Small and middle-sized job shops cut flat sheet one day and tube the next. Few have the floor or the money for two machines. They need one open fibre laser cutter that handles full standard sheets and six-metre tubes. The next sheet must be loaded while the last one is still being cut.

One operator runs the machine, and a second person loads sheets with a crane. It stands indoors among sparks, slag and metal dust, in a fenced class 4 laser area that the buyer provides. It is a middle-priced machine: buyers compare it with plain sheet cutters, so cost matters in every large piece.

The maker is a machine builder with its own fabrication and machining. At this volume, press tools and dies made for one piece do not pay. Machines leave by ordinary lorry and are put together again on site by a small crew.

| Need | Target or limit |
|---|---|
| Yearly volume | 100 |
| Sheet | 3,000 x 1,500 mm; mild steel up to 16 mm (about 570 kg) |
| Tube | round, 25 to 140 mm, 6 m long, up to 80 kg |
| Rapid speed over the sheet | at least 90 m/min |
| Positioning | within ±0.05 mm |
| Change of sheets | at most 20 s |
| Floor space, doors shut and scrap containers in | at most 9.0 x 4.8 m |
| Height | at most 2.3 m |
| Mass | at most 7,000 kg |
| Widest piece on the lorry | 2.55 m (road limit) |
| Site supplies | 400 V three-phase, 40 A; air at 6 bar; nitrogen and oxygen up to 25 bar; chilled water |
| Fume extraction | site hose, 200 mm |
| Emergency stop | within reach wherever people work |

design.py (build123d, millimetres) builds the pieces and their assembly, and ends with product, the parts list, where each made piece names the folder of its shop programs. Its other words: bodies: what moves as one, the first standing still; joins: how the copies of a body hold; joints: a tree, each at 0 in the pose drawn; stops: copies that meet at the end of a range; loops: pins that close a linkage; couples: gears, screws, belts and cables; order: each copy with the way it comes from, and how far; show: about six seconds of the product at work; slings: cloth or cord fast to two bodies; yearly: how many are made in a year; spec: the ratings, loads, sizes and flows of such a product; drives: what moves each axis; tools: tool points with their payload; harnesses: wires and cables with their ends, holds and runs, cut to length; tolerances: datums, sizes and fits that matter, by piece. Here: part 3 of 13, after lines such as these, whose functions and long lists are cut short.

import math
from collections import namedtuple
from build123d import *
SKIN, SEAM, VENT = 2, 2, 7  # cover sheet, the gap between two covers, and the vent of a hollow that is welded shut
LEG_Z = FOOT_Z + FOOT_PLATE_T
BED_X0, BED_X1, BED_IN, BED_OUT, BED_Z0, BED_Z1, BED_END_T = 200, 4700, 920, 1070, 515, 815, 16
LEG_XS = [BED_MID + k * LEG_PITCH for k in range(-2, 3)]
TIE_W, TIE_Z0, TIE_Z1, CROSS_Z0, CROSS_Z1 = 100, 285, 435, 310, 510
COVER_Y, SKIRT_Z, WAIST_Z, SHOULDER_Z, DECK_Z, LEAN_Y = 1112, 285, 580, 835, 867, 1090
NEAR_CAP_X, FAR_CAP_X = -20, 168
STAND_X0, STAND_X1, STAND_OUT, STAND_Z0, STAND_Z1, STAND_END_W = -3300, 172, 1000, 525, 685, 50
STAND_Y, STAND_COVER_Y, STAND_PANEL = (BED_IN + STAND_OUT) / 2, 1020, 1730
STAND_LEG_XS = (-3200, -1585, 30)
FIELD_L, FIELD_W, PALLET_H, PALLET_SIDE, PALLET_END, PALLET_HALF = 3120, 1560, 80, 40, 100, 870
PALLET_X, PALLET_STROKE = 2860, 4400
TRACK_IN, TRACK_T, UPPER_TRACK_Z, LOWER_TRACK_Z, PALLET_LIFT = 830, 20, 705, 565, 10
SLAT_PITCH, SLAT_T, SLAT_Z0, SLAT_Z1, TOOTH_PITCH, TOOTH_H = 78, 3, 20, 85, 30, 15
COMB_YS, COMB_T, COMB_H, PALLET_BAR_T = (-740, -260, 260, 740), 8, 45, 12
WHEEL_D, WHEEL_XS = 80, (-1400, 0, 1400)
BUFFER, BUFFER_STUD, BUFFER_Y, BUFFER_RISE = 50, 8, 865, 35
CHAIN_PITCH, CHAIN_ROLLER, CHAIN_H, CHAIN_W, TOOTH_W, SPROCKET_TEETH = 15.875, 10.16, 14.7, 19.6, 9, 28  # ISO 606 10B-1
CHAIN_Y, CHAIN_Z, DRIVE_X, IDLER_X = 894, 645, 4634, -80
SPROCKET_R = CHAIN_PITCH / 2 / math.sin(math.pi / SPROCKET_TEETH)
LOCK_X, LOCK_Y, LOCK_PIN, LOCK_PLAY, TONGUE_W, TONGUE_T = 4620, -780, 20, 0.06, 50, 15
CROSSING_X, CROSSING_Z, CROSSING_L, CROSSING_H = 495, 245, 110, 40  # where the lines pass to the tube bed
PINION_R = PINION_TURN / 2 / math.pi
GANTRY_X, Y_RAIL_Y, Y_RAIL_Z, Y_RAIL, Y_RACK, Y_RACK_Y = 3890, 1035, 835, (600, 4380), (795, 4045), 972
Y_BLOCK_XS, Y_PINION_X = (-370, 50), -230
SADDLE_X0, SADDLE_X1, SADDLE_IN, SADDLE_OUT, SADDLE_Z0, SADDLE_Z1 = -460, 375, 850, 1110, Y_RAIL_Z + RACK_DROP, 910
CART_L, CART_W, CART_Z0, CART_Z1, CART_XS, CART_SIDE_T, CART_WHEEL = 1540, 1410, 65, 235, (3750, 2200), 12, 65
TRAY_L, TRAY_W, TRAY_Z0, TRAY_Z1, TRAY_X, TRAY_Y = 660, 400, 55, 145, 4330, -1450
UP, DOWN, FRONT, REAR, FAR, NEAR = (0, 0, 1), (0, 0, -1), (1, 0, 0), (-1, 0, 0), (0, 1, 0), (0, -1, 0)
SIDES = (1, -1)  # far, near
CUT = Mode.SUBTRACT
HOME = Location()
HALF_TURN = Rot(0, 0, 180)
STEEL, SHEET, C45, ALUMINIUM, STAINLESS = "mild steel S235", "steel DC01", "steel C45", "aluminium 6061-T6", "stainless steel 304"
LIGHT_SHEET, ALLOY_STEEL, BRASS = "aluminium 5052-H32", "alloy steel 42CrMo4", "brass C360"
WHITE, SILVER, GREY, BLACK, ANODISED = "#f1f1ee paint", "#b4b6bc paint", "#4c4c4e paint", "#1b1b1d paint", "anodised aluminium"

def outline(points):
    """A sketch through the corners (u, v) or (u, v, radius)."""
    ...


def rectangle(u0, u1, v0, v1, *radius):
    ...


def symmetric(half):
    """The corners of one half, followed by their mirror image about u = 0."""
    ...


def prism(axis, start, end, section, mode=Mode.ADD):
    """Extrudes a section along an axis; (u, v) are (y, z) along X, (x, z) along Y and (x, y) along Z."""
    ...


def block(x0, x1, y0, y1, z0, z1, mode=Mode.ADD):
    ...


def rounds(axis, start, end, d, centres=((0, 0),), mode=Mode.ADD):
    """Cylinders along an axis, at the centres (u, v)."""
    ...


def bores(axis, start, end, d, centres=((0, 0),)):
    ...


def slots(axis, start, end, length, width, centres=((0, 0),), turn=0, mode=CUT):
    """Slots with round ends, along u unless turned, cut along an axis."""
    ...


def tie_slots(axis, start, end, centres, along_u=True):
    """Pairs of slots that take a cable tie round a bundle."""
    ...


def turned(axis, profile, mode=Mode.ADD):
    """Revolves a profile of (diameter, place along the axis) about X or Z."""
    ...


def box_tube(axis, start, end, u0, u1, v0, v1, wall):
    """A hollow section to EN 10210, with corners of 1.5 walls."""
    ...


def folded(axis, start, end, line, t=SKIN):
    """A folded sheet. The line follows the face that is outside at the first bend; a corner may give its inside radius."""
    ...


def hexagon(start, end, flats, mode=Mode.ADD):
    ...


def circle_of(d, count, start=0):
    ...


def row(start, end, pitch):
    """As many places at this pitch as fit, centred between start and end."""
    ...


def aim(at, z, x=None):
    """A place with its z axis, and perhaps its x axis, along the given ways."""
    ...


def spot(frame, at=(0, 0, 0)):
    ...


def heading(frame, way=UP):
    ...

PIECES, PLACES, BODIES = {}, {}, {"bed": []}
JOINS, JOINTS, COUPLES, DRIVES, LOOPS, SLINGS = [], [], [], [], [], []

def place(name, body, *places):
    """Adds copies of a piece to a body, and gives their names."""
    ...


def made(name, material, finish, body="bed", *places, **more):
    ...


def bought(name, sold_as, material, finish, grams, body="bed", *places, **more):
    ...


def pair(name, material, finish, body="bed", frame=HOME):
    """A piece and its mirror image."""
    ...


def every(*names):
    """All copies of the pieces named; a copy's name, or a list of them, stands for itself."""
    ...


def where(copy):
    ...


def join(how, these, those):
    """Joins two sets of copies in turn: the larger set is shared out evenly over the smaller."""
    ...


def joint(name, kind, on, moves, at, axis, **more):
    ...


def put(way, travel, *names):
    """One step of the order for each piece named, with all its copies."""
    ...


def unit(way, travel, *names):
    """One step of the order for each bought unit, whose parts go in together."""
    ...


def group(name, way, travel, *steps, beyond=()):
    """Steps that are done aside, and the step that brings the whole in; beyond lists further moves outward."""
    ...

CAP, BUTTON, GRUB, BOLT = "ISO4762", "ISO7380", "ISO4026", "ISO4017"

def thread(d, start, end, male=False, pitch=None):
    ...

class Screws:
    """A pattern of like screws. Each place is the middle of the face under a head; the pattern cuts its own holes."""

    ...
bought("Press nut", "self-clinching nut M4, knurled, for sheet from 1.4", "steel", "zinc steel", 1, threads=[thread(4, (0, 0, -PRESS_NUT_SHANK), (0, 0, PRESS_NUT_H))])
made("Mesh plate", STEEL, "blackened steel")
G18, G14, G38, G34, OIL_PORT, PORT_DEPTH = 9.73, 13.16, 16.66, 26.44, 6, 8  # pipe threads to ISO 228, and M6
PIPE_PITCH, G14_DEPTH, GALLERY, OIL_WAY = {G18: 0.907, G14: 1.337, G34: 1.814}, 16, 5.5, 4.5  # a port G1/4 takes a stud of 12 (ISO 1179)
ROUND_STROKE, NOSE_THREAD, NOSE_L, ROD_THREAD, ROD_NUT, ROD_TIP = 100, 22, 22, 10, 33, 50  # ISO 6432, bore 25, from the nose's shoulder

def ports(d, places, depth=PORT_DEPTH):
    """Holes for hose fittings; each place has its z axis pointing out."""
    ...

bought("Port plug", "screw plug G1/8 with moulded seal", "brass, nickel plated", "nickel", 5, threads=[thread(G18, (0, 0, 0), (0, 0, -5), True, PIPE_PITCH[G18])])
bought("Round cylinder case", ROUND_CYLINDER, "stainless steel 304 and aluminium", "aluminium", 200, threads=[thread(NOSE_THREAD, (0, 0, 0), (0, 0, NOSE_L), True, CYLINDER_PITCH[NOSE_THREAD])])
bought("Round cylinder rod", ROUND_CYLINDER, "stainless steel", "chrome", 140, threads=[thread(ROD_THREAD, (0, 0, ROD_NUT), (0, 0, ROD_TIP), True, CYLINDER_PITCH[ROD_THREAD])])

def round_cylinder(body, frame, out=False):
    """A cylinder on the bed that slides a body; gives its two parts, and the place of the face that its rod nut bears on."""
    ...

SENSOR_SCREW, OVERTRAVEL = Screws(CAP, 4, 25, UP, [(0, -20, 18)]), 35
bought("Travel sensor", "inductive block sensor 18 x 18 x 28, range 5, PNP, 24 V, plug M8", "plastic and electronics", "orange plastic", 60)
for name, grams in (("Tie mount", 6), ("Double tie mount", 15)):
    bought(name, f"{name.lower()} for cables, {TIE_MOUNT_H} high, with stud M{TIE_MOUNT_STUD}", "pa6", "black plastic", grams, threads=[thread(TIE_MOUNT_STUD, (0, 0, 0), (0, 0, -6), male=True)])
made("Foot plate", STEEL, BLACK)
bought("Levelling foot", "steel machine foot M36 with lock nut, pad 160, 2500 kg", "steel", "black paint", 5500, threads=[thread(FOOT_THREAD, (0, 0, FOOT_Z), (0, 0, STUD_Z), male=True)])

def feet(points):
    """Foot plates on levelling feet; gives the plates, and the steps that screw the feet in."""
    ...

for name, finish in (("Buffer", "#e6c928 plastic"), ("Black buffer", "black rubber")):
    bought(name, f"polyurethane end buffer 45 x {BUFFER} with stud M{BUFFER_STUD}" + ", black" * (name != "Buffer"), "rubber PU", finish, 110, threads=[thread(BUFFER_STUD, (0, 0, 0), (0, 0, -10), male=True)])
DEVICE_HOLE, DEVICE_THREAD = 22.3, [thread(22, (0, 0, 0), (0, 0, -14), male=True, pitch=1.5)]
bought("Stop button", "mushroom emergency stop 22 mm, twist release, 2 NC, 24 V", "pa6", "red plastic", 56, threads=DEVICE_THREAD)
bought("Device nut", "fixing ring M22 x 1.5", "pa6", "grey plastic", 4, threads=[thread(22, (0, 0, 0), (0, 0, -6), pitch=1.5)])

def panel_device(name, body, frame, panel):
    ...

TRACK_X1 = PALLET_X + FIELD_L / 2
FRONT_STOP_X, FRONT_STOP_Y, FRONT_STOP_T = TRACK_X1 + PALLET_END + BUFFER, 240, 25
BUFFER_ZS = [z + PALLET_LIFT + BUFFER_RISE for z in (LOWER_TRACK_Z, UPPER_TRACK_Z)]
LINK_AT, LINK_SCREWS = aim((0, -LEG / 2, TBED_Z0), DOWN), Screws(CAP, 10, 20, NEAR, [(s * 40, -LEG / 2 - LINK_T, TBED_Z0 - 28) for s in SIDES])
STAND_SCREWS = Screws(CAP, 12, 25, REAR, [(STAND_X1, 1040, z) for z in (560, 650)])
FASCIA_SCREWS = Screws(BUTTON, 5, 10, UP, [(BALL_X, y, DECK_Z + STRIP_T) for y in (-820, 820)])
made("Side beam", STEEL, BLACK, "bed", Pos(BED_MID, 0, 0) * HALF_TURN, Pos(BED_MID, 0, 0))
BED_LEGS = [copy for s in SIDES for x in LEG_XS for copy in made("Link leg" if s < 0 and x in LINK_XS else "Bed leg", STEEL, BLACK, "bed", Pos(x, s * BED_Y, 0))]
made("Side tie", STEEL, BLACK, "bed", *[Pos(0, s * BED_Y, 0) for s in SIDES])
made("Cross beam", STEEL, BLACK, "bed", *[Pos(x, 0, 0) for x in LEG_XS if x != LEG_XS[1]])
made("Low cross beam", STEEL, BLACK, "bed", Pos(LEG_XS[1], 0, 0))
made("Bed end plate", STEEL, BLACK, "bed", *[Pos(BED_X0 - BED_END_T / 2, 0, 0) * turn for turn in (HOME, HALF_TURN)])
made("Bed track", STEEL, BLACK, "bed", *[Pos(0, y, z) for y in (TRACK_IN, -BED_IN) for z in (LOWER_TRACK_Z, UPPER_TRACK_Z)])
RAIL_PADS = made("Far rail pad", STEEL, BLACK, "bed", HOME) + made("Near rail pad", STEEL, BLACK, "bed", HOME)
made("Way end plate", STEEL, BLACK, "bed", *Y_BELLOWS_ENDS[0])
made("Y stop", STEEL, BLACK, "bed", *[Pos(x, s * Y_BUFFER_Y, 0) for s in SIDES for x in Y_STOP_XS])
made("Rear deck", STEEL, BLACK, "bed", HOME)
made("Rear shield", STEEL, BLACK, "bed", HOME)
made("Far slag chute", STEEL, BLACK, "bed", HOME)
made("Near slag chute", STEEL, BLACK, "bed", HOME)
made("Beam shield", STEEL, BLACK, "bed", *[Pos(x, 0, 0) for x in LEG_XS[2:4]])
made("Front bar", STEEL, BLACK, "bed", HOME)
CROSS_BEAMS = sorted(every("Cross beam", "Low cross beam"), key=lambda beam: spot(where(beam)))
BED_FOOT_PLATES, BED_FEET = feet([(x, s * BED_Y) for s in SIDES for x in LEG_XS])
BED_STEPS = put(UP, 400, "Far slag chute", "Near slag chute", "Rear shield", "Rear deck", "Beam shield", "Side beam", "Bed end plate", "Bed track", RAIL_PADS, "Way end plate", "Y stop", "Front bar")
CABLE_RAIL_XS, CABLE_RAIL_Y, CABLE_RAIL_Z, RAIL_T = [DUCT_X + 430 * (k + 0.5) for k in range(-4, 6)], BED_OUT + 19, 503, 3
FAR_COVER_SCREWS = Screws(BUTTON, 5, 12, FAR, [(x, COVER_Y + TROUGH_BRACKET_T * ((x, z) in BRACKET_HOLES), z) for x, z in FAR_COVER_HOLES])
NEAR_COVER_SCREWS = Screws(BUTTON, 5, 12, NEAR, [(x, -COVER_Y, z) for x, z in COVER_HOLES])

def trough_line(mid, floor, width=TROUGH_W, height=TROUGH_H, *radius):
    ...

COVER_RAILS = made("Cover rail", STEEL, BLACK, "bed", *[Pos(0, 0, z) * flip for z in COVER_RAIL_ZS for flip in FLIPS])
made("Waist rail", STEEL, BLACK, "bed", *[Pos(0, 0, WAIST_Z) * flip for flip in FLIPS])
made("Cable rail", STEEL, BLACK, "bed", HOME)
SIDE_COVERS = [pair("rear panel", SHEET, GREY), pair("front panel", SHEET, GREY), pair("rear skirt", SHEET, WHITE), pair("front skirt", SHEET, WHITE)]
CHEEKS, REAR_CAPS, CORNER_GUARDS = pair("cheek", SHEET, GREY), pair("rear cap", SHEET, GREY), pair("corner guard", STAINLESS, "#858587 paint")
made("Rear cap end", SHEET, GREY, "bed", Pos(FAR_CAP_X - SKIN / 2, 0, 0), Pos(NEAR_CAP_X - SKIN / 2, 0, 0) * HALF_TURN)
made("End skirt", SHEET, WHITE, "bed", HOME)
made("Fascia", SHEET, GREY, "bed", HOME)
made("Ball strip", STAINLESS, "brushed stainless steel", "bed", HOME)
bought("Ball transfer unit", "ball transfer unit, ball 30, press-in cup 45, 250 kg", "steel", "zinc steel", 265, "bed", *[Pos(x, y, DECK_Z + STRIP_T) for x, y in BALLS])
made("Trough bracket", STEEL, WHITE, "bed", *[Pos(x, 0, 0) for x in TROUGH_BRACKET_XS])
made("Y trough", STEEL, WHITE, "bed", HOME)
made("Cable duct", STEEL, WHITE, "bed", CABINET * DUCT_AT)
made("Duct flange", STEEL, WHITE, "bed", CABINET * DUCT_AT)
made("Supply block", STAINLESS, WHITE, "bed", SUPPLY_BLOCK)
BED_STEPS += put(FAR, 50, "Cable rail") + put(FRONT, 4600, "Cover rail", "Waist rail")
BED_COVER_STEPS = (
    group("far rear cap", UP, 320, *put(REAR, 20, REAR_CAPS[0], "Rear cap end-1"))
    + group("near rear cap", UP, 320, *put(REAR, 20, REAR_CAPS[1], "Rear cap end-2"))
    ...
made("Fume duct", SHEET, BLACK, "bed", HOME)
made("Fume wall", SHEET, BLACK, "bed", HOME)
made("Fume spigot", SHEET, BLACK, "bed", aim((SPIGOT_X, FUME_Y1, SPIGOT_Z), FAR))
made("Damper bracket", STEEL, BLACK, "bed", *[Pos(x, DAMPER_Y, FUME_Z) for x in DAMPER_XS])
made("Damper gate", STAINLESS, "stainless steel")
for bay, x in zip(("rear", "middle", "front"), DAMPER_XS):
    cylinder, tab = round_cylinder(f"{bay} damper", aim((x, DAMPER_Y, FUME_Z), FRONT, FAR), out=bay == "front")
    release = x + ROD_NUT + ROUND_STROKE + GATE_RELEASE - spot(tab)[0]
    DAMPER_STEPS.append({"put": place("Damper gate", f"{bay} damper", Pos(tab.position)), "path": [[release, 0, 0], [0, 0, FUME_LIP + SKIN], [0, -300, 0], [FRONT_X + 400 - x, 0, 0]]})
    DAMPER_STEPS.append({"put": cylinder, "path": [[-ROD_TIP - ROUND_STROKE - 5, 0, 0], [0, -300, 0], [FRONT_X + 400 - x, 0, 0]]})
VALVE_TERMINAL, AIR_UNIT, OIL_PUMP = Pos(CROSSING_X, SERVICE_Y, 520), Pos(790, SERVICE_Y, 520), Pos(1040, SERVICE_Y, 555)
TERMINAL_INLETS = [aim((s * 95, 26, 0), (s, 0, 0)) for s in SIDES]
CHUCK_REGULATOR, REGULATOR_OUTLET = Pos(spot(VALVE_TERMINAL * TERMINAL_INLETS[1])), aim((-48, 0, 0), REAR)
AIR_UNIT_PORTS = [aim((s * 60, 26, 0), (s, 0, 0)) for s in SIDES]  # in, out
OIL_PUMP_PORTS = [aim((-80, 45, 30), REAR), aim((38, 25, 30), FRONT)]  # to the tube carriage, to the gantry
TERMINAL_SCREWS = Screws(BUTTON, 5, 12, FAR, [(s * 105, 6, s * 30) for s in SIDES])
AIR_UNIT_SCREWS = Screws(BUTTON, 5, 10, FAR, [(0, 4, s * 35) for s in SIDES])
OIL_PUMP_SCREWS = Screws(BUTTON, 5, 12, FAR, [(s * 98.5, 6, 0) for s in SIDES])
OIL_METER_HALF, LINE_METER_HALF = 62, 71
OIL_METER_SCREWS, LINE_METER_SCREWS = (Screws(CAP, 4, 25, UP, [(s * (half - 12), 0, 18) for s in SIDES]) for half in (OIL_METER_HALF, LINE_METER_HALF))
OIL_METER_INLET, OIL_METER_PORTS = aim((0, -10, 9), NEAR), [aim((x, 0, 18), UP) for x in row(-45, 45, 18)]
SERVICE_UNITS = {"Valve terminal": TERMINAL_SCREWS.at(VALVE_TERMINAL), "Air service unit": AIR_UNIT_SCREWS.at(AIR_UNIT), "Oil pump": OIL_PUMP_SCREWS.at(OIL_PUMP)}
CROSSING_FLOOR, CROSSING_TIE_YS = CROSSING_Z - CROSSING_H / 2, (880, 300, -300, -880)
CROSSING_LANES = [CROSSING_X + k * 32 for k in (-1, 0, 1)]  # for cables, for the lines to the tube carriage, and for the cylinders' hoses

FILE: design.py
def make_air_service_unit():
    with BuildPart() as service:
        block(-9, 9, 0, 4, -44, 44)
        block(-60, 60, 4, 52, -19, 19)
        rounds("Z", -115, 0, 42, [(-33, 28)])  # filter bowl
        rounds("Z", 0, 84, 38, [(-33, 28)])  # regulator
        rounds("Y", 52, 74, 40, [(-33, 0)])  # gauge
        rounds("Z", 0, 48, 36, [(33, 28)])  # lockable dump valve
        block(18, 48, 13, 43, -55, 0)  # pressure switch
        ports(G38, AIR_UNIT_PORTS)
        AIR_UNIT_SCREWS.clear()
    return service.part


def make_oil_pump():
    with BuildPart() as pump:
        prism("Z", -142, -12, rectangle(-85, 85, 6, 121, 12))  # tank
        block(-90, 90, 0, 125, -12, -2)
        block(-107.5, 107.5, 0, 6, -12, 12)
        block(-80, 38, 8, 117, -2, 108)  # motor and timer
        rounds("Z", -2, 20, 34, [(62, 62)])  # filler
        ports(G18, OIL_PUMP_PORTS)
        OIL_PUMP_SCREWS.clear()
    return pump.part


def make_oil_meter(half=OIL_METER_HALF, screws=OIL_METER_SCREWS, line=(OIL_METER_INLET,), outlets=OIL_METER_PORTS):
    with BuildPart() as meter:
        block(-half, half, -10, 10, 0, 18)
        ports(G18, line, 6)
        ports(OIL_PORT, outlets)
        screws.clear()
    return meter.part


def make_crossing_tray():
    x0, x1, floor = LEG_XS[0] + TIE_W / 2, CROSSING_X + CROSSING_L / 2 + 10, CROSSING_FLOOR - SKIN
    with BuildPart() as tray:
        folded("Y", 10 - BED_IN, BED_IN - 10, [(x0, CROSS_Z0 + 40), (x0, floor), (x1, floor), (x1, floor + 45)])
        tie_slots("Z", floor, CROSSING_FLOOR, [(x, y) for x in CROSSING_LANES for y in CROSSING_TIE_YS], along_u=False)
    return tray.part


made("Service plate", STEEL, WHITE, "bed", HOME)
made("Crossing tray", SHEET, BLACK, "bed", HOME)
bought("Valve terminal", "valve terminal, eight 5/2 solenoid valves G1/8, 24 V 1 W each, D-sub 25, the last on a regulator plate with gauge, 0.5 to 6 bar", "aluminium", ANODISED, 2300, "bed", VALVE_TERMINAL,
       threads=[thread(G14, spot(TERMINAL_INLETS[1]), spot(TERMINAL_INLETS[1], (0, 0, -PORT_DEPTH)), pitch=PIPE_PITCH[G14])])
bought("Chuck regulator", "relieving air pressure regulator with gauge and swivel stud, G1/4, 0.5 to 6 bar", "zinc and plastic", "grey paint", 220, "bed", CHUCK_REGULATOR,
       threads=[thread(G14, (0, 0, 0), (PORT_DEPTH - 1, 0, 0), True, PIPE_PITCH[G14])])
bought("Air service unit", "lockable dump valve, filter regulator and pressure switch, G3/8, 10 bar", "aluminium, zinc and pc", "grey paint", 900, "bed", AIR_UNIT)
bought("Oil pump", "timed way oil pump, tank 2 L, two outlets, 24 V 25 W, 15 bar", "aluminium and clear abs", "grey plastic", 2500, "bed", OIL_PUMP)
bought("Oil meter", "oil distributor with five metering valves of 0.1 ml", "brass", "brass", 330)
join("weld", "Crossing tray", CROSS_BEAMS[0])
BED_STEPS += put(FRONT, 30, "Crossing tray")
BED_COVER_STEPS += (group("services", FAR, 40, *put(FAR, 0, "Service plate"), *[step for name, screws in SERVICE_UNITS.items() for step in put(FAR, 20, name) + screws.fit("bed")],
                          *put(REAR, 20, "Chuck regulator"))
                    + FAR_COVER_SCREWS.fit("bed"))


# ---------------------------------------------------------------- Pallet stand

STAND_PANEL_XS = [STAND_X0 + (k + 0.5) * STAND_PANEL for k in range(2)]
STAND_PANELS = [Pos(x, s * STAND_Y, 0) * turn for s, turn in zip(SIDES, (HOME, HALF_TURN)) for x in STAND_PANEL_XS]
STAND_PANEL_SCREWS = Screws(BUTTON, 5, 10, UP, [(x, 15, STAND_Z1 + SKIN) for x in (-600, 600)])
BACK_PANEL_SCREWS = Screws(BUTTON, 5, 10, REAR, [(STAND_X0 - SKIN, y, STAND_Z1 - 50) for y in (-600, 600)])
STAND_STOP, STAND_LEAD = aim((STAND_X0 - SKIN, STAND_Y, (STAND_Z0 + STAND_Z1) / 2), REAR), (STAND_X1 - 60, 0)  # the loader's stop button, and where its lead leaves the beam
STAND_TRACK = (STAND_X0 + STAND_END_W, BED_X0 - BED_END_T - 1)
STAND_TUBE, IDLER_SLEEVE, IDLER_SLOT, TAKE_UP = STAND_OUT - BED_IN, 30, 30.5, 24
STAND_LEG_W = STAND_TUBE - 20  # within the flat of the beam, for a fillet weld all round
STAND_LEG_IN = STAND_Y - STAND_LEG_W / 2
GUARD_SCREWS = Screws(BUTTON, 5, 10, UP, [(IDLER_X + x, CHAIN_Y + 42, UPPER_TRACK_Z + SKIN) for x in (-80, 200)])


def make_stand_beam():
    with BuildPart() as beam:
        box_tube("X", STAND_X0, STAND_X1, -STAND_TUBE / 2, STAND_TUBE / 2, STAND_Z0, STAND_Z1, 5)
        STAND_PANEL_SCREWS.both_hands().at(*[Pos(x, 0, 0) for x in STAND_PANEL_XS]).tap()
        slots("Y", -STAND_TUBE, STAND_TUBE, IDLER_SLOT + TAKE_UP, IDLER_SLOT, [(IDLER_X, CHAIN_Z)])  # the idler is slid to tension the chain
        bores("Z", STAND_Z0, STAND_Z0 + 10, 30, [STAND_LEAD])
    return beam.part


def make_stand_flange():
    with BuildPart() as flange:
        block(-6, 6, BED_IN, BED_OUT, BED_Z0, STAND_Z1)
        STAND_SCREWS.at(Pos(-6 - STAND_X1, 0, 0)).clear()
    return flange.part


def make_stand_leg():
    with BuildPart() as leg:
        box_tube("Z", LEG_Z, STAND_Z0, -STAND_TUBE / 2, STAND_TUBE / 2, -STAND_LEG_W / 2, STAND_LEG_W / 2, 5)
    return leg.part


def make_stand_tie():
    with BuildPart() as tie:
        box_tube("Y", -STAND_LEG_IN, STAND_LEG_IN, -30, 30, CROSS_Z0, CROSS_Z0 + 80, 4)
        bores("Z", CROSS_Z0, CROSS_Z0 + 10, VENT)
    return tie.part


def make_stand_deck():
    with BuildPart() as deck:
        folded("Y", -STAND_LEG_IN, STAND_LEG_IN, trough_line(STAND_X1 - 190, CROSS_Z1 + 3, 400, -40), 3)
    return deck.part


def make_stand_end_beam():
    with BuildPart() as beam:
        box_tube("Y", -BED_IN, BED_IN, STAND_X0, STAND_TRACK[0], STAND_Z0 + 10, STAND_Z1 - 10, 8)
        bores("X", STAND_TRACK[0] - 10, STAND_TRACK[0], BUFFER_STUD, [(s * BUFFER_Y, BUFFER_ZS[0]) for s in SIDES])
        BACK_PANEL_SCREWS.tap()
    return beam.part


def make_buffer_post():
    with BuildPart() as post:
        prism("X", STAND_TRACK[0] - 25, STAND_TRACK[0], symmetric([(25, STAND_Z1 - 10), (25, BUFFER_ZS[1] + 25, 10)]))
        bores("X", STAND_TRACK[0] - 18, STAND_TRACK[0], BUFFER_STUD, [(0, BUFFER_ZS[1])])
    return post.part


def make_lower_stand_track():
    with BuildPart() as track:
        block(*STAND_TRACK, 0, BED_IN - TRACK_IN, LOWER_TRACK_Z - TRACK_T, LOWER_TRACK_Z)
    return track.part


def make_near_upper_track():
    with BuildPart() as track:
        block(*STAND_TRACK, -TRACK_IN, -BED_IN - 30, STAND_Z1, UPPER_TRACK_Z)
    return track.part


def make_far_upper_track():
    with BuildPart() as track:
        block(*STAND_TRACK, TRACK_IN, BED_IN + 30, STAND_Z1, UPPER_TRACK_Z)
        prism("Z", STAND_Z1, UPPER_TRACK_Z, rectangle(IDLER_X - 85, IDLER_X + 85, CHAIN_Y - 14, CHAIN_Y + 14, 8), CUT)
        GUARD_SCREWS.tap(through=30)
    return track.part


def make_stand_panel():
    out, top = STAND_COVER_Y - STAND_Y, STAND_Z1 + SKIN
    with BuildPart() as panel:
        folded("X", (SEAM - STAND_PANEL) / 2, (STAND_PANEL - SEAM) / 2, [(-8, top), (out, top), (out, SKIRT_Z), (STAND_TUBE / 2, SKIRT_Z)])
        STAND_PANEL_SCREWS.clear()
    return panel.part


def make_stand_back_panel():
    with BuildPart() as panel:
        folded("Y", -STAND_COVER_Y, STAND_COVER_Y, [(STAND_X0 - SKIN, STAND_Z1 + SKIN), (STAND_X0 - SKIN, SKIRT_Z - 5), (STAND_X0 + 25, SKIRT_Z - 5)])
        BACK_PANEL_SCREWS.clear()
        ports(DEVICE_HOLE, [STAND_STOP])
    return panel.part


def make_front_stop():
    with BuildPart() as stop:
        block(FRONT_STOP_X, FRONT_STOP_X + FRONT_STOP_T, -60, 60, CROSS_Z1, BUFFER_ZS[1] + 30)
        bores("X", FRONT_STOP_X, FRONT_STOP_X + FRONT_STOP_T, BUFFER_STUD, [(0, z) for z in BUFFER_ZS])
    return stop.part


made("Stand beam", STEEL, BLACK, "bed", *[Pos(0, s * STAND_Y, 0) for s in SIDES])
made("Stand flange", STEEL, BLACK, "bed", *[Pos(STAND_X1 + 6, 0, 0) * turn for turn in (HOME, HALF_TURN)])
made("Stand leg", STEEL, BLACK, "bed", *[Pos(x, s * STAND_Y, 0) for s in SIDES for x in STAND_LEG_XS])
made("Stand tie", STEEL, BLACK, "bed", *[Pos(x, 0, 0) for x in STAND_LEG_XS[:-1]])  # the deck ties the front legs
made("Stand deck", STEEL, BLACK, "bed", HOME)
made("Stand end beam", STEEL, WHITE, "bed", HOME)
made("Buffer post", STEEL, BLACK, "bed", *[Pos(0, s * BUFFER_Y, 0) for s in SIDES])
made("Lower stand track", STEEL, BLACK, "bed", Pos(0, TRACK_IN, 0), Pos(0, -BED_IN, 0))
UPPER_TRACKS = pair("upper track", STEEL, GREY)
made("Stand panel", SHEET, WHITE, "bed", *STAND_PANELS)
made("Stand back panel", SHEET, WHITE, "bed", HOME)
made("Front stop", STEEL, BLACK, "bed", Pos(0, FRONT_STOP_Y, 0))
REAR_BUFFERS = place("Buffer", "bed", *[aim((STAND_TRACK[0], s * BUFFER_Y, z), FRONT) for z in BUFFER_ZS for s in SIDES])
FRONT_BUFFERS = place("Buffer", "bed", *[aim((FRONT_STOP_X, FRONT_STOP_Y, z), REAR) for z in BUFFER_ZS])
STAND_FOOT_PLATES, STAND_FEET = feet([(x, s * STAND_Y) for s in SIDES for x in STAND_LEG_XS])
for welded in ("Stand flange", "Stand leg", "Stand end beam", "Lower stand track", UPPER_TRACKS):
    join("weld", welded, "Stand beam")
join("weld", STAND_FOOT_PLATES, "Stand leg")
for k, tie in enumerate(every("Stand tie", "Stand deck")):
    join("weld", tie, every("Stand leg")[k::len(STAND_LEG_XS)])
join("weld", "Buffer post", "Stand end beam")
join("weld", "Front stop", CROSS_BEAMS[-1])

STAND_STEPS = (put(UP, 400, STAND_FOOT_PLATES, "Stand leg", "Stand tie", "Stand deck", "Stand beam", "Stand flange", "Stand end beam", "Buffer post", "Lower stand track", UPPER_TRACKS)
               + STAND_FEET + put(FRONT, 20, REAR_BUFFERS))
STAND_COVER_STEPS = (put(FAR, 80, every("Stand panel")[:2]) + put(NEAR, 80, every("Stand panel")[2:]) + STAND_PANEL_SCREWS.fit("bed", *STAND_PANELS)
                     + group("back panel", REAR, 60, *put(REAR, 0, "Stand back panel"), *panel_device("Stop button", "bed", STAND_STOP, SKIN)) + BACK_PANEL_SCREWS.fit("bed"))


# ---------------------------------------------------------------- Pallets

SLOT_XS = row((SLAT_PITCH - FIELD_L) / 2, (FIELD_L - SLAT_PITCH) / 2, SLAT_PITCH)
PALLET_BAR_XS = SLOT_XS[9::10]
SLAT_XS = [x for x in SLOT_XS if x not in PALLET_BAR_XS]
AXLE_Z, PALLET_SIDE_Y = WHEEL_D / 2 - PALLET_LIFT, FIELD_W / 2 + PALLET_SIDE
TOW_T, TOW_Z0, TOW_STEP, TOW_Z1, TOW_SEAT, WHEEL_PLAY = 8, 1.5 - PALLET_LIFT, 9, 40, CHAIN_ROLLER + 0.34, 3
TOW_SEATS = [rectangle(k * CHAIN_PITCH - TOW_SEAT / 2, k * CHAIN_PITCH + TOW_SEAT / 2, -20, 1 + TOW_SEAT / 2, 5) for k in range(-3, 4)]
HANDLE_D, HANDLE_HALF, HANDLE_REACH, HANDLE_R = 12, 150, 42, 18


def make_pallet_side():
    with BuildPart() as side:
        box_tube("X", -FIELD_L / 2, FIELD_L / 2, -PALLET_SIDE / 2, PALLET_SIDE / 2, 0, PALLET_H, 8)
        bores("Y", -PALLET_SIDE, PALLET_SIDE, 16, [(x, AXLE_Z) for x in WHEEL_XS])
    return side.part


def make_pallet_end():
    with BuildPart() as end:
        box_tube("Y", -PALLET_HALF, PALLET_HALF, -PALLET_END / 2, PALLET_END / 2, 0, PALLET_H, 4)
    return end.part


def make_pallet_bar():
    with BuildPart() as bar:
        block(-PALLET_BAR_T / 2, PALLET_BAR_T / 2, -FIELD_W / 2, FIELD_W / 2, 0, PALLET_H)
        with Locations(*[(0, y, 0) for y in COMB_YS]):
            Box(PALLET_BAR_T, 2 * COMB_T, 2 * SLAT_Z0, mode=CUT)
    return bar.part


def make_slat_comb():
    with BuildPart() as comb:
        block(-FIELD_L / 2, FIELD_L / 2, -COMB_T / 2, COMB_T / 2, 0, COMB_H)
        for xs, t in ((SLAT_XS, SLAT_T), (PALLET_BAR_XS, PALLET_BAR_T)):
            with Locations(*[(x, 0, COMB_H) for x in xs]):
                Box(t + 0.3, COMB_T, 2 * (COMB_H - SLAT_Z0), mode=CUT)
    return comb.part


def make_slat():
    half = FIELD_W / 2 - 1
    teeth = [p for y in row(-half + 10, half - 10, TOOTH_PITCH) for p in ((y - TOOTH_PITCH / 2, SLAT_Z1 - TOOTH_H), (y, SLAT_Z1))]
    with BuildPart() as slat:
        prism("X", -SLAT_T / 2, SLAT_T / 2, [(-half, SLAT_Z0), (-half, SLAT_Z1 - TOOTH_H), *teeth[1:], (half, SLAT_Z1 - TOOTH_H), (half, SLAT_Z0)])
    return slat.part


def make_pull_handle():
    with BuildPart() as handle:
        with BuildLine():
            FilletPolyline((0, -HANDLE_HALF), (HANDLE_REACH, -HANDLE_HALF), (HANDLE_REACH, HANDLE_HALF), (0, HANDLE_HALF), radius=HANDLE_R)
        with BuildSketch(Plane.YZ):
            with Locations((-HANDLE_HALF, 0)):
                Circle(HANDLE_D / 2)
        sweep()
    return handle.part


def make_tow_link():
    """Its six teeth reach through the chain to just above the track, so that no roller can pass under them."""
    y0, y1 = CHAIN_Y - TOW_T / 2, CHAIN_Y + TOW_T / 2
    with BuildPart() as link:
        prism("X", -PALLET_END / 2, PALLET_END / 2, [(PALLET_HALF, TOW_STEP), (y0, TOW_STEP), (y0, TOW_Z0), (y1, TOW_Z0), (y1, TOW_Z1), (PALLET_HALF, TOW_Z1)])
        for seat in TOW_SEATS:
            prism("Y", y0, y1, seat, CUT)
    return link.part


def make_lock_tongue():
    with BuildPart() as tongue:
        block(TRACK_X1 + PALLET_END - LOCK_X, 0, -TONGUE_W / 2, TONGUE_W / 2, 0, TONGUE_T)
        rounds("Z", 0, TONGUE_T, TONGUE_W)
        slots("Z", 0, TONGUE_T, LOCK_PIN + 2 * WHEEL_PLAY + 1, LOCK_PIN + 0.5, turn=90)  # takes up the wheels' side play
    return tongue.part


def make_track_roller():
    flange = TRACK_IN - PALLET_SIDE_Y - WHEEL_PLAY
    with BuildPart() as roller:  # it turns on its stud; drawn as one piece, with the pallet on a slide
        turned("Z", [(0, -PALLET_SIDE), (16, -PALLET_SIDE), (16, 0), (30, 0), (30, 1), (WHEEL_D + 16, 1), (WHEEL_D + 16, flange - 2), (WHEEL_D, flange), (WHEEL_D, 42), (30, 42), (30, 46), (0, 46)])
        hexagon(38, 46, 8, CUT)
    return roller.part


for name, finish in (("Pallet side", BLACK), ("Pallet end", GREY), ("Pallet bar", GREY), ("Slat comb", BLACK), ("Slat", "blackened steel"), ("Pull handle", BLACK),
                     ("Tow link", GREY), ("Lock tongue", GREY)):
    made(name, STEEL, finish)
bought("Track roller", "flanged track roller 80 on stud M16, sealed ball bearings", "bearing steel", "steel", 1590, threads=[thread(16, (0, 0, 0), (0, 0, -PALLET_SIDE), male=True)])


def pallet(body, frame, tongue_z):
    """Places one pallet; gives the steps that weld it and the step that lays its slats in."""
    end_x = (FIELD_L + PALLET_END) / 2
    sides = place("Pallet side", body, *[frame * Pos(0, s * (PALLET_SIDE_Y - PALLET_SIDE / 2), 0) for s in SIDES])
    ends = place("Pallet end", body, *[frame * Pos(s * end_x, 0, 0) for s in SIDES])
    bars = place("Pallet bar", body, *[frame * Pos(x, 0, 0) for x in PALLET_BAR_XS])
    combs = place("Slat comb", body, *[frame * Pos(0, y, 0) for y in COMB_YS])
    slats = place("Slat", body, *[frame * Pos(x, 0, 0) for x in SLAT_XS])
    handle = place("Pull handle", body, frame * Pos(FIELD_L / 2 + PALLET_END, 0, PALLET_H / 2))
    link = place("Tow link", body, frame * Pos(end_x, 0, 0))
    tongue = place("Lock tongue", body, frame * Pos(LOCK_X - PALLET_X, LOCK_Y, tongue_z))
    steps = put(UP, 100, sides, ends, combs, bars, handle, link, tongue)
    for k, s in enumerate(SIDES):
        axles = [frame * aim((x, s * PALLET_SIDE_Y, AXLE_Z), (0, s, 0)) for x in WHEEL_XS]
        steps += put((0, s, 0), 45, place("Track roller", body, *axles))
        join("weld", ends + bars, sides[k])
        join("weld", combs, ends[k])
    join("weld", handle + link + tongue, ends[0])
    for bar in bars:
        join("weld", combs, bar)
    for comb in (combs[0], combs[-1]):
        join("rests", slats, comb)  # they stand in the slots of all four
    return steps, put(UP, 80, slats)


LOWER_FRAME, LOWER_SLATS = pallet("lower pallet", Pos(PALLET_X - PALLET_STROKE, 0, LOWER_TRACK_Z + PALLET_LIFT), PALLET_H - TONGUE_T - 2)
UPPER_FRAME, UPPER_SLATS = pallet("upper pallet", Pos(PALLET_X, 0, UPPER_TRACK_Z + PALLET_LIFT), 2)
joint("upper pallet", "slide", "bed", "upper pallet", (PALLET_X, 0, UPPER_TRACK_Z), FRONT, range=[-PALLET_STROKE, 0], lifts_off=True, after={"pallet lock": -ROUND_STROKE})
joint("lower pallet", "slide", "bed", "lower pallet", (PALLET_X - PALLET_STROKE, 0, LOWER_TRACK_Z), FRONT, range=[0, PALLET_STROKE], lifts_off=True)


# ---------------------------------------------------------------- Pallet drive

GEAR_MOTOR_Y, GEAR_MOTOR_H, IDLER_W, IDLER_RING, IDLER_RACE, IDLER_PLATE, IDLER_PLATE_T = 850, 90, 18, 25, 34, 60, 15
GEAR_MOTOR = Pos(DRIVE_X, GEAR_MOTOR_Y, CHAIN_Z)
BEARER_YS = (-25, -155)
GEAR_MOTOR_SCREWS = Screws(CAP, 8, 30, UP, [(s * 55, y, 15 - GEAR_MOTOR_H) for y in BEARER_YS for s in SIDES])
SPROCKETS = [aim((x, CHAIN_Y, CHAIN_Z), NEAR, FRONT) for x in (DRIVE_X, IDLER_X)]
SPROCKET_SCREW = Screws(GRUB, 6, 10, NEAR, [(0, -22.5, 25)])
IDLER_BOLT = Screws(BOLT, 16, 130, UP, [(0, 0, IDLER_W / 2)])
IDLER_COLLAR, IDLER_COLLAR_T, JACK_M, JACK_L, JACK_LUG, JACK_OUT = 48, 16, 8, 60, 20, 16
JACK = aim((IDLER_X + IDLER_COLLAR / 2, BED_IN - 9, CHAIN_Z), FRONT)  # the tip of the screw that tensions the chain
PALLET_ENCODER = aim((0, -445, -29), DOWN)


def make_motor_bearer():
    with BuildPart() as bearer:
        block(TRACK_X1 + PALLET_END + 5 - DRIVE_X, 80, min(BEARER_YS) - 20, max(BEARER_YS) + 20, CROSS_Z1 - CHAIN_Z, -GEAR_MOTOR_H)
        GEAR_MOTOR_SCREWS.tap()
    return bearer.part


def make_gear_motor_case():
    with BuildPart() as case:
        block(-72, 72, -175, -5, -GEAR_MOTOR_H, 15 - GEAR_MOTOR_H)
        prism("Y", -175, 0, symmetric([(42, 15 - GEAR_MOTOR_H), (42, 60, 25)]))
        prism("Y", -135, -45, symmetric([(70, 15 - GEAR_MOTOR_H), (70, 70, 40)]))
        rounds("Y", -420, -175, 156)
        block(-55, 55, -320, -210, 60, 125)  # terminal box
        rounds("Y", -465, -420, 58)  # encoder, by which the inverter slows the pallets to a creep for their last 300
        GEAR_MOTOR_SCREWS.clear()
        bores("Y", -101, 0, 25.1)
    return case.part


def make_gear_motor_shaft():
    with BuildPart() as shaft:
        rounds("Y", -100, 50, 25)
        block(-4, 4, 6, 46, 0, 15.5)  # key 8 x 7 to DIN 6885
    return shaft.part


def sprocket_plate():
    rounds("Z", -TOOTH_W / 2, TOOTH_W / 2, 2 * SPROCKET_R + 7)
    seat = CHAIN_ROLLER / 2 + 0.04
    gap = outline([(SPROCKET_R - 2 * seat, 0, seat), (SPROCKET_R + 2 * seat, -4 * seat / math.sqrt(3)), (SPROCKET_R + 2 * seat, 4 * seat / math.sqrt(3))])
    extrude(Sketch([Rot(0, 0, 360 * k / SPROCKET_TEETH) * gap.face() for k in range(SPROCKET_TEETH)]), amount=TOOTH_W, both=True, mode=CUT)


def make_drive_sprocket():
    with BuildPart() as sprocket:
        sprocket_plate()
        rounds("Z", 0, 35, 60)
        bores("Z", -TOOTH_W, 35, 25)
        block(-4, 4, 0, 15.8, -TOOTH_W, 35, CUT)
        SPROCKET_SCREW.drill(6, 10, -12)
    return sprocket.part


def make_idler_sprocket():
    with BuildPart() as sprocket:
        sprocket_plate()
        bores("Z", -TOOTH_W, TOOTH_W, IDLER_RACE + 0.1)
    return sprocket.part


def make_idler_bearing():
    half, groove = IDLER_W / 2, TOOTH_W / 2 + 0.05
    side = [(16.2, half), (IDLER_RING, half), (IDLER_RING, half - 0.5), (40, half - 0.5), (40, groove), (IDLER_RACE, groove)]
    with BuildPart() as ring:  # double row, 16.2 x 40 x 18
        turned("Z", side + [(d, -z) for d, z in reversed(side)])
    return ring.part

def make_idler_spacer():
    end, wall, face = CHAIN_Y - STAND_OUT + 0.5, CHAIN_Y - BED_IN, -IDLER_W / 2
    with BuildPart() as spacer:
        turned("Z", [(17, end), (IDLER_SLEEVE - 2, end), (IDLER_SLEEVE, end + 1), (IDLER_SLEEVE, wall), (IDLER_COLLAR, wall), (IDLER_COLLAR, wall + IDLER_COLLAR_T),
                     (IDLER_SLEEVE, wall + IDLER_COLLAR_T), (IDLER_SLEEVE, face), (17, face)])
    return spacer.part


def make_idler_plate():
    with BuildPart() as plate:  # bridges the slot and takes the idler's bolt
        prism("Z", 0, IDLER_PLATE_T, rectangle(-IDLER_PLATE / 2, IDLER_PLATE / 2, -IDLER_PLATE / 2, IDLER_PLATE / 2, 8))
        bores("Z", 0, IDLER_PLATE_T, IDLER_BOLT.m)
    return plate.part


def make_jack_lug():
    with BuildPart() as lug:
        block(-15, 15, -9, 7, JACK_OUT, JACK_OUT + JACK_LUG)
        bores("Z", 0, JACK_L, JACK_M)
    return lug.part


def make_jack_screw():
    with BuildPart() as screw:
        rounds("Z", 0, JACK_L, JACK_M)
        hexagon(JACK_OUT + JACK_LUG, JACK_OUT + JACK_LUG + 6.5, 13)  # lock nut
        hexagon(JACK_L, JACK_L + 5.3, 13)
    return screw.part


def make_chain_guard():
    """Roofs the idler and the chain up to the bed's cover; the tow link runs in under it."""
    start, top, wall = IDLER_X - 120, UPPER_TRACK_Z + PALLET_LIFT + TOW_Z1 + 7, 22
    with BuildPart() as guard:
        folded("X", start + 3 * SKIN, FAR_CAP_X - 2 * SKIN, [(-18, top), (wall, top), (wall, UPPER_TRACK_Z + SKIN), (wall + 32, UPPER_TRACK_Z + SKIN)])
        folded("Y", -18, wall - 3 * SKIN, [(start + 3 * SKIN, top), (start, top), (start, UPPER_TRACK_Z + SKIN)])
        GUARD_SCREWS.at(Pos(0, -CHAIN_Y, 0)).clear()
    return guard.part


def make_pallet_chain():
    half = (DRIVE_X - IDLER_X) / 2
    wrap = circle_of(2 * SPROCKET_R, SPROCKET_TEETH, -90)[:SPROCKET_TEETH // 2 + 1]
    with BuildPart() as chain:  # its plates run together as bands, with rollers on the sprockets only
        with BuildSketch(Plane.XZ):
            SlotCenterToCenter(2 * half, 2 * SPROCKET_R + CHAIN_H)
            SlotCenterToCenter(2 * half, 2 * SPROCKET_R - CHAIN_H, mode=CUT)
        extrude(amount=CHAIN_W / 2, both=True)
        block(-half - 100, half + 100, -4.8, 4.8, -100, 100, CUT)
        rounds("Y", -5, 5, CHAIN_ROLLER, [(s * (half + x), z) for x, z in wrap for s in SIDES])
    return chain.part


GEAR_MOTOR_UNIT, IDLER_UNIT = "helical gear motor with brake and absolute encoder, 750 W 400 V, 56 rpm, 121 N m", "idler sprocket 10B-1, 28 teeth, on a sealed double row ball bearing"
made("Motor bearer", STEEL, BLACK, "bed", GEAR_MOTOR)
bought("Gear motor case", GEAR_MOTOR_UNIT, "cast iron and aluminium", "grey paint", 19800, "bed", GEAR_MOTOR)
bought("Gear motor shaft", GEAR_MOTOR_UNIT, C45, "steel", 590, "pallet drive", GEAR_MOTOR)
bought("Drive sprocket", "sprocket 10B-1, 28 teeth, bore 25 with keyway", C45, "blackened steel", 1600, "pallet drive", SPROCKETS[0], threads=SPROCKET_SCREW.threads(-7, 17))
bought("Idler sprocket", IDLER_UNIT, C45, "blackened steel", 1050, "pallet idler", SPROCKETS[1])
bought("Idler bearing", IDLER_UNIT, "bearing steel", "steel", 95, "bed", SPROCKETS[1])
made("Idler spacer", STEEL, "blackened steel", "bed", SPROCKETS[1])
made("Idler plate", STEEL, "blackened steel", "bed", aim((IDLER_X, STAND_OUT, CHAIN_Z), FAR))
made("Jack lug", STEEL, BLACK, "bed", JACK)
bought("Jack screw", f"hexagon set screw M{JACK_M} x {JACK_L} with lock nut", "steel", "zinc steel", 34, "bed", JACK, threads=[thread(JACK_M, (0, 0, JACK_OUT + JACK_LUG), (0, 0, 0), male=True)])
made("Chain guard", SHEET, GREY, "bed", Pos(0, CHAIN_Y, 0))
bought("Pallet chain", "roller chain ISO 606 10B-1, 622 links", "steel", "blackened steel", 9300, "bed", Pos((DRIVE_X + IDLER_X) / 2, CHAIN_Y, CHAIN_Z))
join("weld", "Motor bearer", CROSS_BEAMS[-1])
join("weld", "Jack lug", "Stand beam-1")
for name, at in zip(("pallet drive", "pallet idler"), SPROCKETS):
    joint(name, "hinge", "bed", name, spot(at), FAR)
CHAIN_FEED = math.radians(SPROCKET_R)
# The motor's sprocket drives the chain, and the chain both pallets; the couples count from the upper pallet
COUPLES += [{"follows": "pallet drive", "drive": "upper pallet", "ratio": 1 / CHAIN_FEED, "between": ["Drive sprocket-1", "Tow link-2"], "belt": "Pallet chain-1"},
            {"follows": "pallet idler", "drive": "pallet drive", "ratio": 1, "between": ["Idler sprocket-1", "Drive sprocket-1"], "belt": "Pallet chain-1"},
            {"follows": "lower pallet", "drive": "pallet drive", "ratio": -CHAIN_FEED, "between": ["Tow link-1", "Drive sprocket-1"], "belt": "Pallet chain-1"}]
DRIVES.append({"joint": "upper pallet", "by": every("Gear motor case", "Gear motor shaft"), "rated": 1650, "peak": 3300, "speed": 415, "brake": True})


# ---------------------------------------------------------------- Pallet lock
# One pin rises through the tongue of whichever pallet has come in; a sensor at each level tells which.

LOCK = aim((LOCK_X, LOCK_Y, 432), UP, NEAR)
LOCK_GUIDE_W, LOCK_GUIDE_D, LOCK_GUIDE_L, LOCK_LAND, LOCK_PIN_L, SENSOR_PLATE_T, SENSOR_THREAD = 60, 40, 195, 70, 170, 6, (18, 1)  # the guide ends under the lower sensor's field
PALLET_SENSORS = [aim((LOCK_X, LOCK_Y + LOCK_GUIDE_W / 2 + SENSOR_PLATE_T, spot(tongue)[2] + TONGUE_T / 2), FAR) for tongue in PLACES["Lock tongue"]]
TIE_RAIL_X, TIE_RAIL_YS, TIE_RAIL_Z = LEG_XS[-1] + TIE_W / 2 + 20, (600, 200, -200, -600), CROSS_Z0 + 20


def make_lock_guide():
    with BuildPart() as guide:
        block(-LOCK_GUIDE_W / 2, LOCK_GUIDE_W / 2, -LOCK_GUIDE_D / 2, LOCK_GUIDE_D / 2, 0, LOCK_GUIDE_L)
        bores("Z", 0, LOCK_GUIDE_L, LOCK_PIN)
        bores("Z", 0, LOCK_GUIDE_L - LOCK_LAND, LOCK_PIN + 0.5)
        bores("Z", 0, NOSE_L + 4, NOSE_THREAD)
        bores("Y", 0, LOCK_GUIDE_D, VENT, [(0, 2 * NOSE_L)])
    return guide.part


def make_lock_pin():
    d = LOCK_PIN - LOCK_PLAY
    with BuildPart() as pin:
        turned("Z", [(0, 0), (d - 2, 0), (d, 1), (d, LOCK_PIN_L - 8), (d - 6, LOCK_PIN_L), (0, LOCK_PIN_L)])
        bores("Z", 0, ROD_TIP - ROD_NUT + 3, ROD_THREAD)
    return pin.part


def make_sensor_plate():
    (_, y, low), (_, _, high) = map(spot, PALLET_SENSORS)
    with BuildPart() as plate:
        prism("Y", y - SENSOR_PLATE_T, y, rectangle(LOCK_X - 18, LOCK_X + 18, low - 60, high + 22, 4))
        bores("Y", y - SENSOR_PLATE_T, y, SENSOR_THREAD[0], [(LOCK_X, low), (LOCK_X, high)])
    return plate.part


def make_tie_rail():
    """Carries the lock's hoses, and the leads of sensors and pallet motor, along the front cross beam."""
    with BuildPart() as rail:
        prism("Z", TIE_RAIL_Z - RAIL_T, TIE_RAIL_Z, rectangle(TIE_RAIL_X - 20, TIE_RAIL_X + 20, TIE_RAIL_YS[-1] - 25, TIE_RAIL_YS[0] + 25))
        tie_slots("Z", TIE_RAIL_Z - RAIL_T, TIE_RAIL_Z, [(TIE_RAIL_X, y) for y in TIE_RAIL_YS], along_u=False)
    return rail.part


def make_pallet_sensor():
    with BuildPart() as sensor:
        turned("Z", [(0, -7), (18, -7), (18, 38), (16.5, 38), (16.5, 48), (12, 48), (12, 57), (0, 57)])
        hexagon(0, 4, 24)
    return sensor.part


def make_lock_switch():
    """Clipped onto the cylinder's barrel; it tells that the pin is drawn."""
    with BuildPart() as switch:
        rounds("Z", -5, 5, 29.5)
        block(-6, 6, -24, -10, -12, 12)
        bores("Z", -12, 12, 26.5)
        block(-12.75, 12.75, 0, 20, -5, 5, CUT)
    return switch.part


LOCK_CYLINDER, LOCK_PIN_AT = round_cylinder("pallet lock", LOCK, out=True)
made("Lock guide", STEEL, BLACK, "bed", LOCK)
made("Lock pin", ALLOY_STEEL, "blackened steel", "pallet lock", LOCK_PIN_AT)
made("Sensor plate", STEEL, BLACK, "bed", HOME)
made("Tie rail", STEEL, BLACK, "bed", HOME)
bought("Pallet sensor", "flush inductive sensor M18 with lock nut, range 12, PNP, 24 V, plug M12", "brass, nickel plated", "nickel", 63, "bed", *PALLET_SENSORS,
       threads=[thread(SENSOR_THREAD[0], (0, 0, 0), (0, 0, -7), True, SENSOR_THREAD[1])])  # finds the lock tongue over all the wheels' side play
bought("Lock switch", "magnetic cylinder switch with clip for bore 25, PNP, 24 V, plug M8", "pa6", "black plastic", 8, "bed", LOCK * Pos(0, 0, -32 - ROUND_STROKE) * Rot(0, 0, -90))
join("snap", "Lock switch", LOCK_CYLINDER[0])
join("weld", [CROSS_BEAMS[-1], "Sensor plate-1"], "Lock guide")
join("weld", "Tie rail", CROSS_BEAMS[-1])

BED_STEPS += put(FRONT, 220, "Motor bearer", "Lock guide", "Sensor plate", "Tie rail", "Front stop")
PALLET_STEPS = (group("stand", REAR, 150, *STAND_STEPS, *put(NEAR, 100, "Jack lug", "Idler spacer"), *unit(UP, 150, "Idler sprocket", "Idler bearing"), *IDLER_BOLT.fit("bed", SPROCKETS[1]),
                      *put(FAR, 20, "Idler plate"), *put(FRONT, JACK_L, "Jack screw"), *group("lower pallet", FRONT, 3500, *LOWER_FRAME))
                + STAND_SCREWS.both_hands().fit("bed") + put(REAR, 20, FRONT_BUFFERS) + group("upper pallet", UP, 250, *UPPER_FRAME) + LOWER_SLATS + UPPER_SLATS
                + put(UP, LOCK_PIN_L, "Lock pin") + put(DOWN, ROD_TIP + ROUND_STROKE + 5, LOCK_CYLINDER) + put(heading(where("Lock switch-1"), NEAR), 30, "Lock switch") + put(FAR, 20, "Pallet sensor")
                + group("gear motor", FRONT, 200, *unit(UP, 0, "Gear motor case", "Gear motor shaft"), *put(FAR, 50, "Drive sprocket"), *SPROCKET_SCREW.fit("pallet drive", SPROCKETS[0]))
                + GEAR_MOTOR_SCREWS.fit("bed", GEAR_MOTOR) + [{"put": ["Pallet chain-1"], "in_place": "wound"}] + put(UP, 60, "Chain guard") + GUARD_SCREWS.fit("bed"))


# ---------------------------------------------------------------- Scrap carts

Cart = namedtuple("Cart", "length width floor rim sheet side wheel tread stud")
CART = Cart(CART_L, CART_W, CART_Z0, CART_Z1, 3, CART_SIDE_T, CART_WHEEL, 36, 16)  # full to the rim it weighs 1020 kg, 255 on each wheel
TRAY = Cart(TRAY_L, TRAY_W, TRAY_Z0, TRAY_Z1, SKIN, 8, 50, 19, 8)
CART_AXLE_IN, CART_WAY_OUT, COUPLING_PLAY, COUPLING_T = 60, 3400, 30, 3
BAFFLE_Z, BAFFLE_HALF = SKIRT_Z - 5, CART_W / 2 - 25  # under each cross beam but the rearmost a wall of a cart stands up and parts the fume bays


def make_pan(c):
    with BuildPart() as pan:
        folded("Y", -c.width / 2, c.width / 2, trough_line(0, c.floor, c.length, c.rim - c.floor), c.sheet)
    return pan.part


def make_pan_side(c):
    end, axle, toe = c.length / 2, c.length / 2 - CART_AXLE_IN, 2 * c.stud
    with BuildPart() as side:
        prism("Y", -c.side / 2, c.side / 2, symmetric([(axle - toe - 20, c.floor), (axle - toe, 10), (axle + toe, 10), (axle + toe + 20, c.floor), (end, c.floor), (end, c.rim)]))
        bores("Y", -c.side, c.side, c.stud, [(s * axle, c.wheel / 2) for s in SIDES])
    return side.part


def make_cart_pan():
    with BuildPart() as pan:
        add(make_pan(CART))
        block(CART_L / 2 - CART.sheet, CART_L / 2, -BAFFLE_HALF, BAFFLE_HALF, CART_Z1, BAFFLE_Z)
    return pan.part


def make_cart_baffle():
    x = LEG_XS[3] - CART_XS[0]
    with BuildPart() as baffle:
        prism("X", x, x + SKIN, symmetric([(CART_W / 2, CART_Z0 + CART.sheet), (CART_W / 2, CART_Z1), (BAFFLE_HALF, CART_Z1), (BAFFLE_HALF, BAFFLE_Z)]))
    return baffle.part


def make_cart_coupling():
    """On the rear cart's rim: it roofs the gap, and hooks over the front cart's rim, which draws it out."""
    x0, x1, top = CART_XS[1] + CART_L / 2 - 10, CART_XS[0] - CART_L / 2 + CART.sheet + COUPLING_PLAY + 2 * COUPLING_T, CART_Z1 + COUPLING_T
    with BuildPart() as coupling:
        folded("Y", -BAFFLE_HALF, BAFFLE_HALF, [(x0, top), (x1, top), (x1, top - 22)], COUPLING_T)
    return coupling.part


def make_cart_side():
    return make_pan_side(CART)


def make_tray_pan():
    return make_pan(TRAY)


def make_tray_side():
    return make_pan_side(TRAY)


def make_cart_wheel(c):
    hub, face = 2 * c.stud, c.tread + 1
    with BuildPart() as wheel:  # it turns on its stud; drawn as one piece, with the cart on a slide
        turned("Z", [(0, -c.side), (c.stud, -c.side), (c.stud, 0), (hub, 0), (hub, 1), (c.wheel, 1, 3), (c.wheel, face, 3), (hub, face), (hub, face + 3), (0, face + 3)])
        hexagon(face - 3, face + 3, c.stud * 5 / 8, CUT)
    return wheel.part


for name in ("Cart pan", "Cart side", "Cart baffle", "Tray pan", "Tray side"):
    made(name, STEEL, BLACK)
for name, c, sold_as, grams in (("Cart wheel", CART, "heavy-duty cast polyamide roller 65 x 36 with two sealed ball bearings, on steel stud M16, 400 kg", 330),
                                ("Tray wheel", TRAY, "polyamide roller 50 x 19 on steel stud M8, 75 kg", 65)):
    bought(name, sold_as, "steel and pa6", "black plastic", grams, threads=[thread(c.stud, (0, 0, 0), (0, 0, -c.side), male=True)])


def cart(body, kind, c, frame, handle=True):
    """Places a cart; gives the steps that build it."""
    out = c.width / 2 + c.side
    pan = place(f"{kind} pan", body, frame)
    welded = place(f"{kind} side", body, *[frame * Pos(0, s * (out - c.side / 2), 0) for s in SIDES])
    if handle:
        welded += place("Pull handle", body, frame * Pos(c.length / 2, 0, c.rim - 30))
    if c is CART:
        welded += place("Cart baffle", body, frame)
    join("weld", welded, pan)
    steps = put(UP, 250, pan, *welded)
    for s in SIDES:
        axles = [frame * aim((e * (c.length / 2 - CART_AXLE_IN), s * out, c.wheel / 2), (0, s, 0)) for e in SIDES]
        steps += put(heading(axles[0]), 40, place(f"{kind} wheel", body, *axles))
    return steps


REAR_CART = cart("rear cart", "Cart", CART, Pos(CART_XS[1], 0, 0) * HALF_TURN, handle=False) + put(UP, 20, made("Cart coupling", STEEL, BLACK, "rear cart", HOME))
CART_STEPS = (group("carts", FRONT, CART_WAY_OUT, *cart("front cart", "Cart", CART, Pos(CART_XS[0], 0, 0)), *group("rear cart", UP, 40, *REAR_CART))
              + group("tube tray", FRONT, 500, *cart("tube tray", "Tray", TRAY, Pos(TRAY_X, TRAY_Y, 0))))
join("weld", "Cart coupling", "Cart pan-1")
joint("rear cart", "slide", "bed", "rear cart", (CART_XS[1], 0, 0), FRONT, range=[0, CART_WAY_OUT], loose=True)
joint("front cart", "slide", "rear cart", "front cart", (CART_XS[0], 0, 0), FRONT, range=[0, COUPLING_PLAY], loose=True)
joint("tube tray", "slide", "bed", "tube tray", (TRAY_X, TRAY_Y, 0), FRONT, range=[0, 500], loose=True)


# ---------------------------------------------------------------- Gantry

BEAM_FOOT_Y, BEAM_FOOT_HALF, BEAM_FOOT_T, ARM_T, ENTRY_SIDE_T = 1010, 140, 25, 6, 4
Y_DRIVES = [aim((Y_PINION_X, s * (Y_RACK_Y - PINION_R), SADDLE_Z0), DOWN) for s in SIDES]
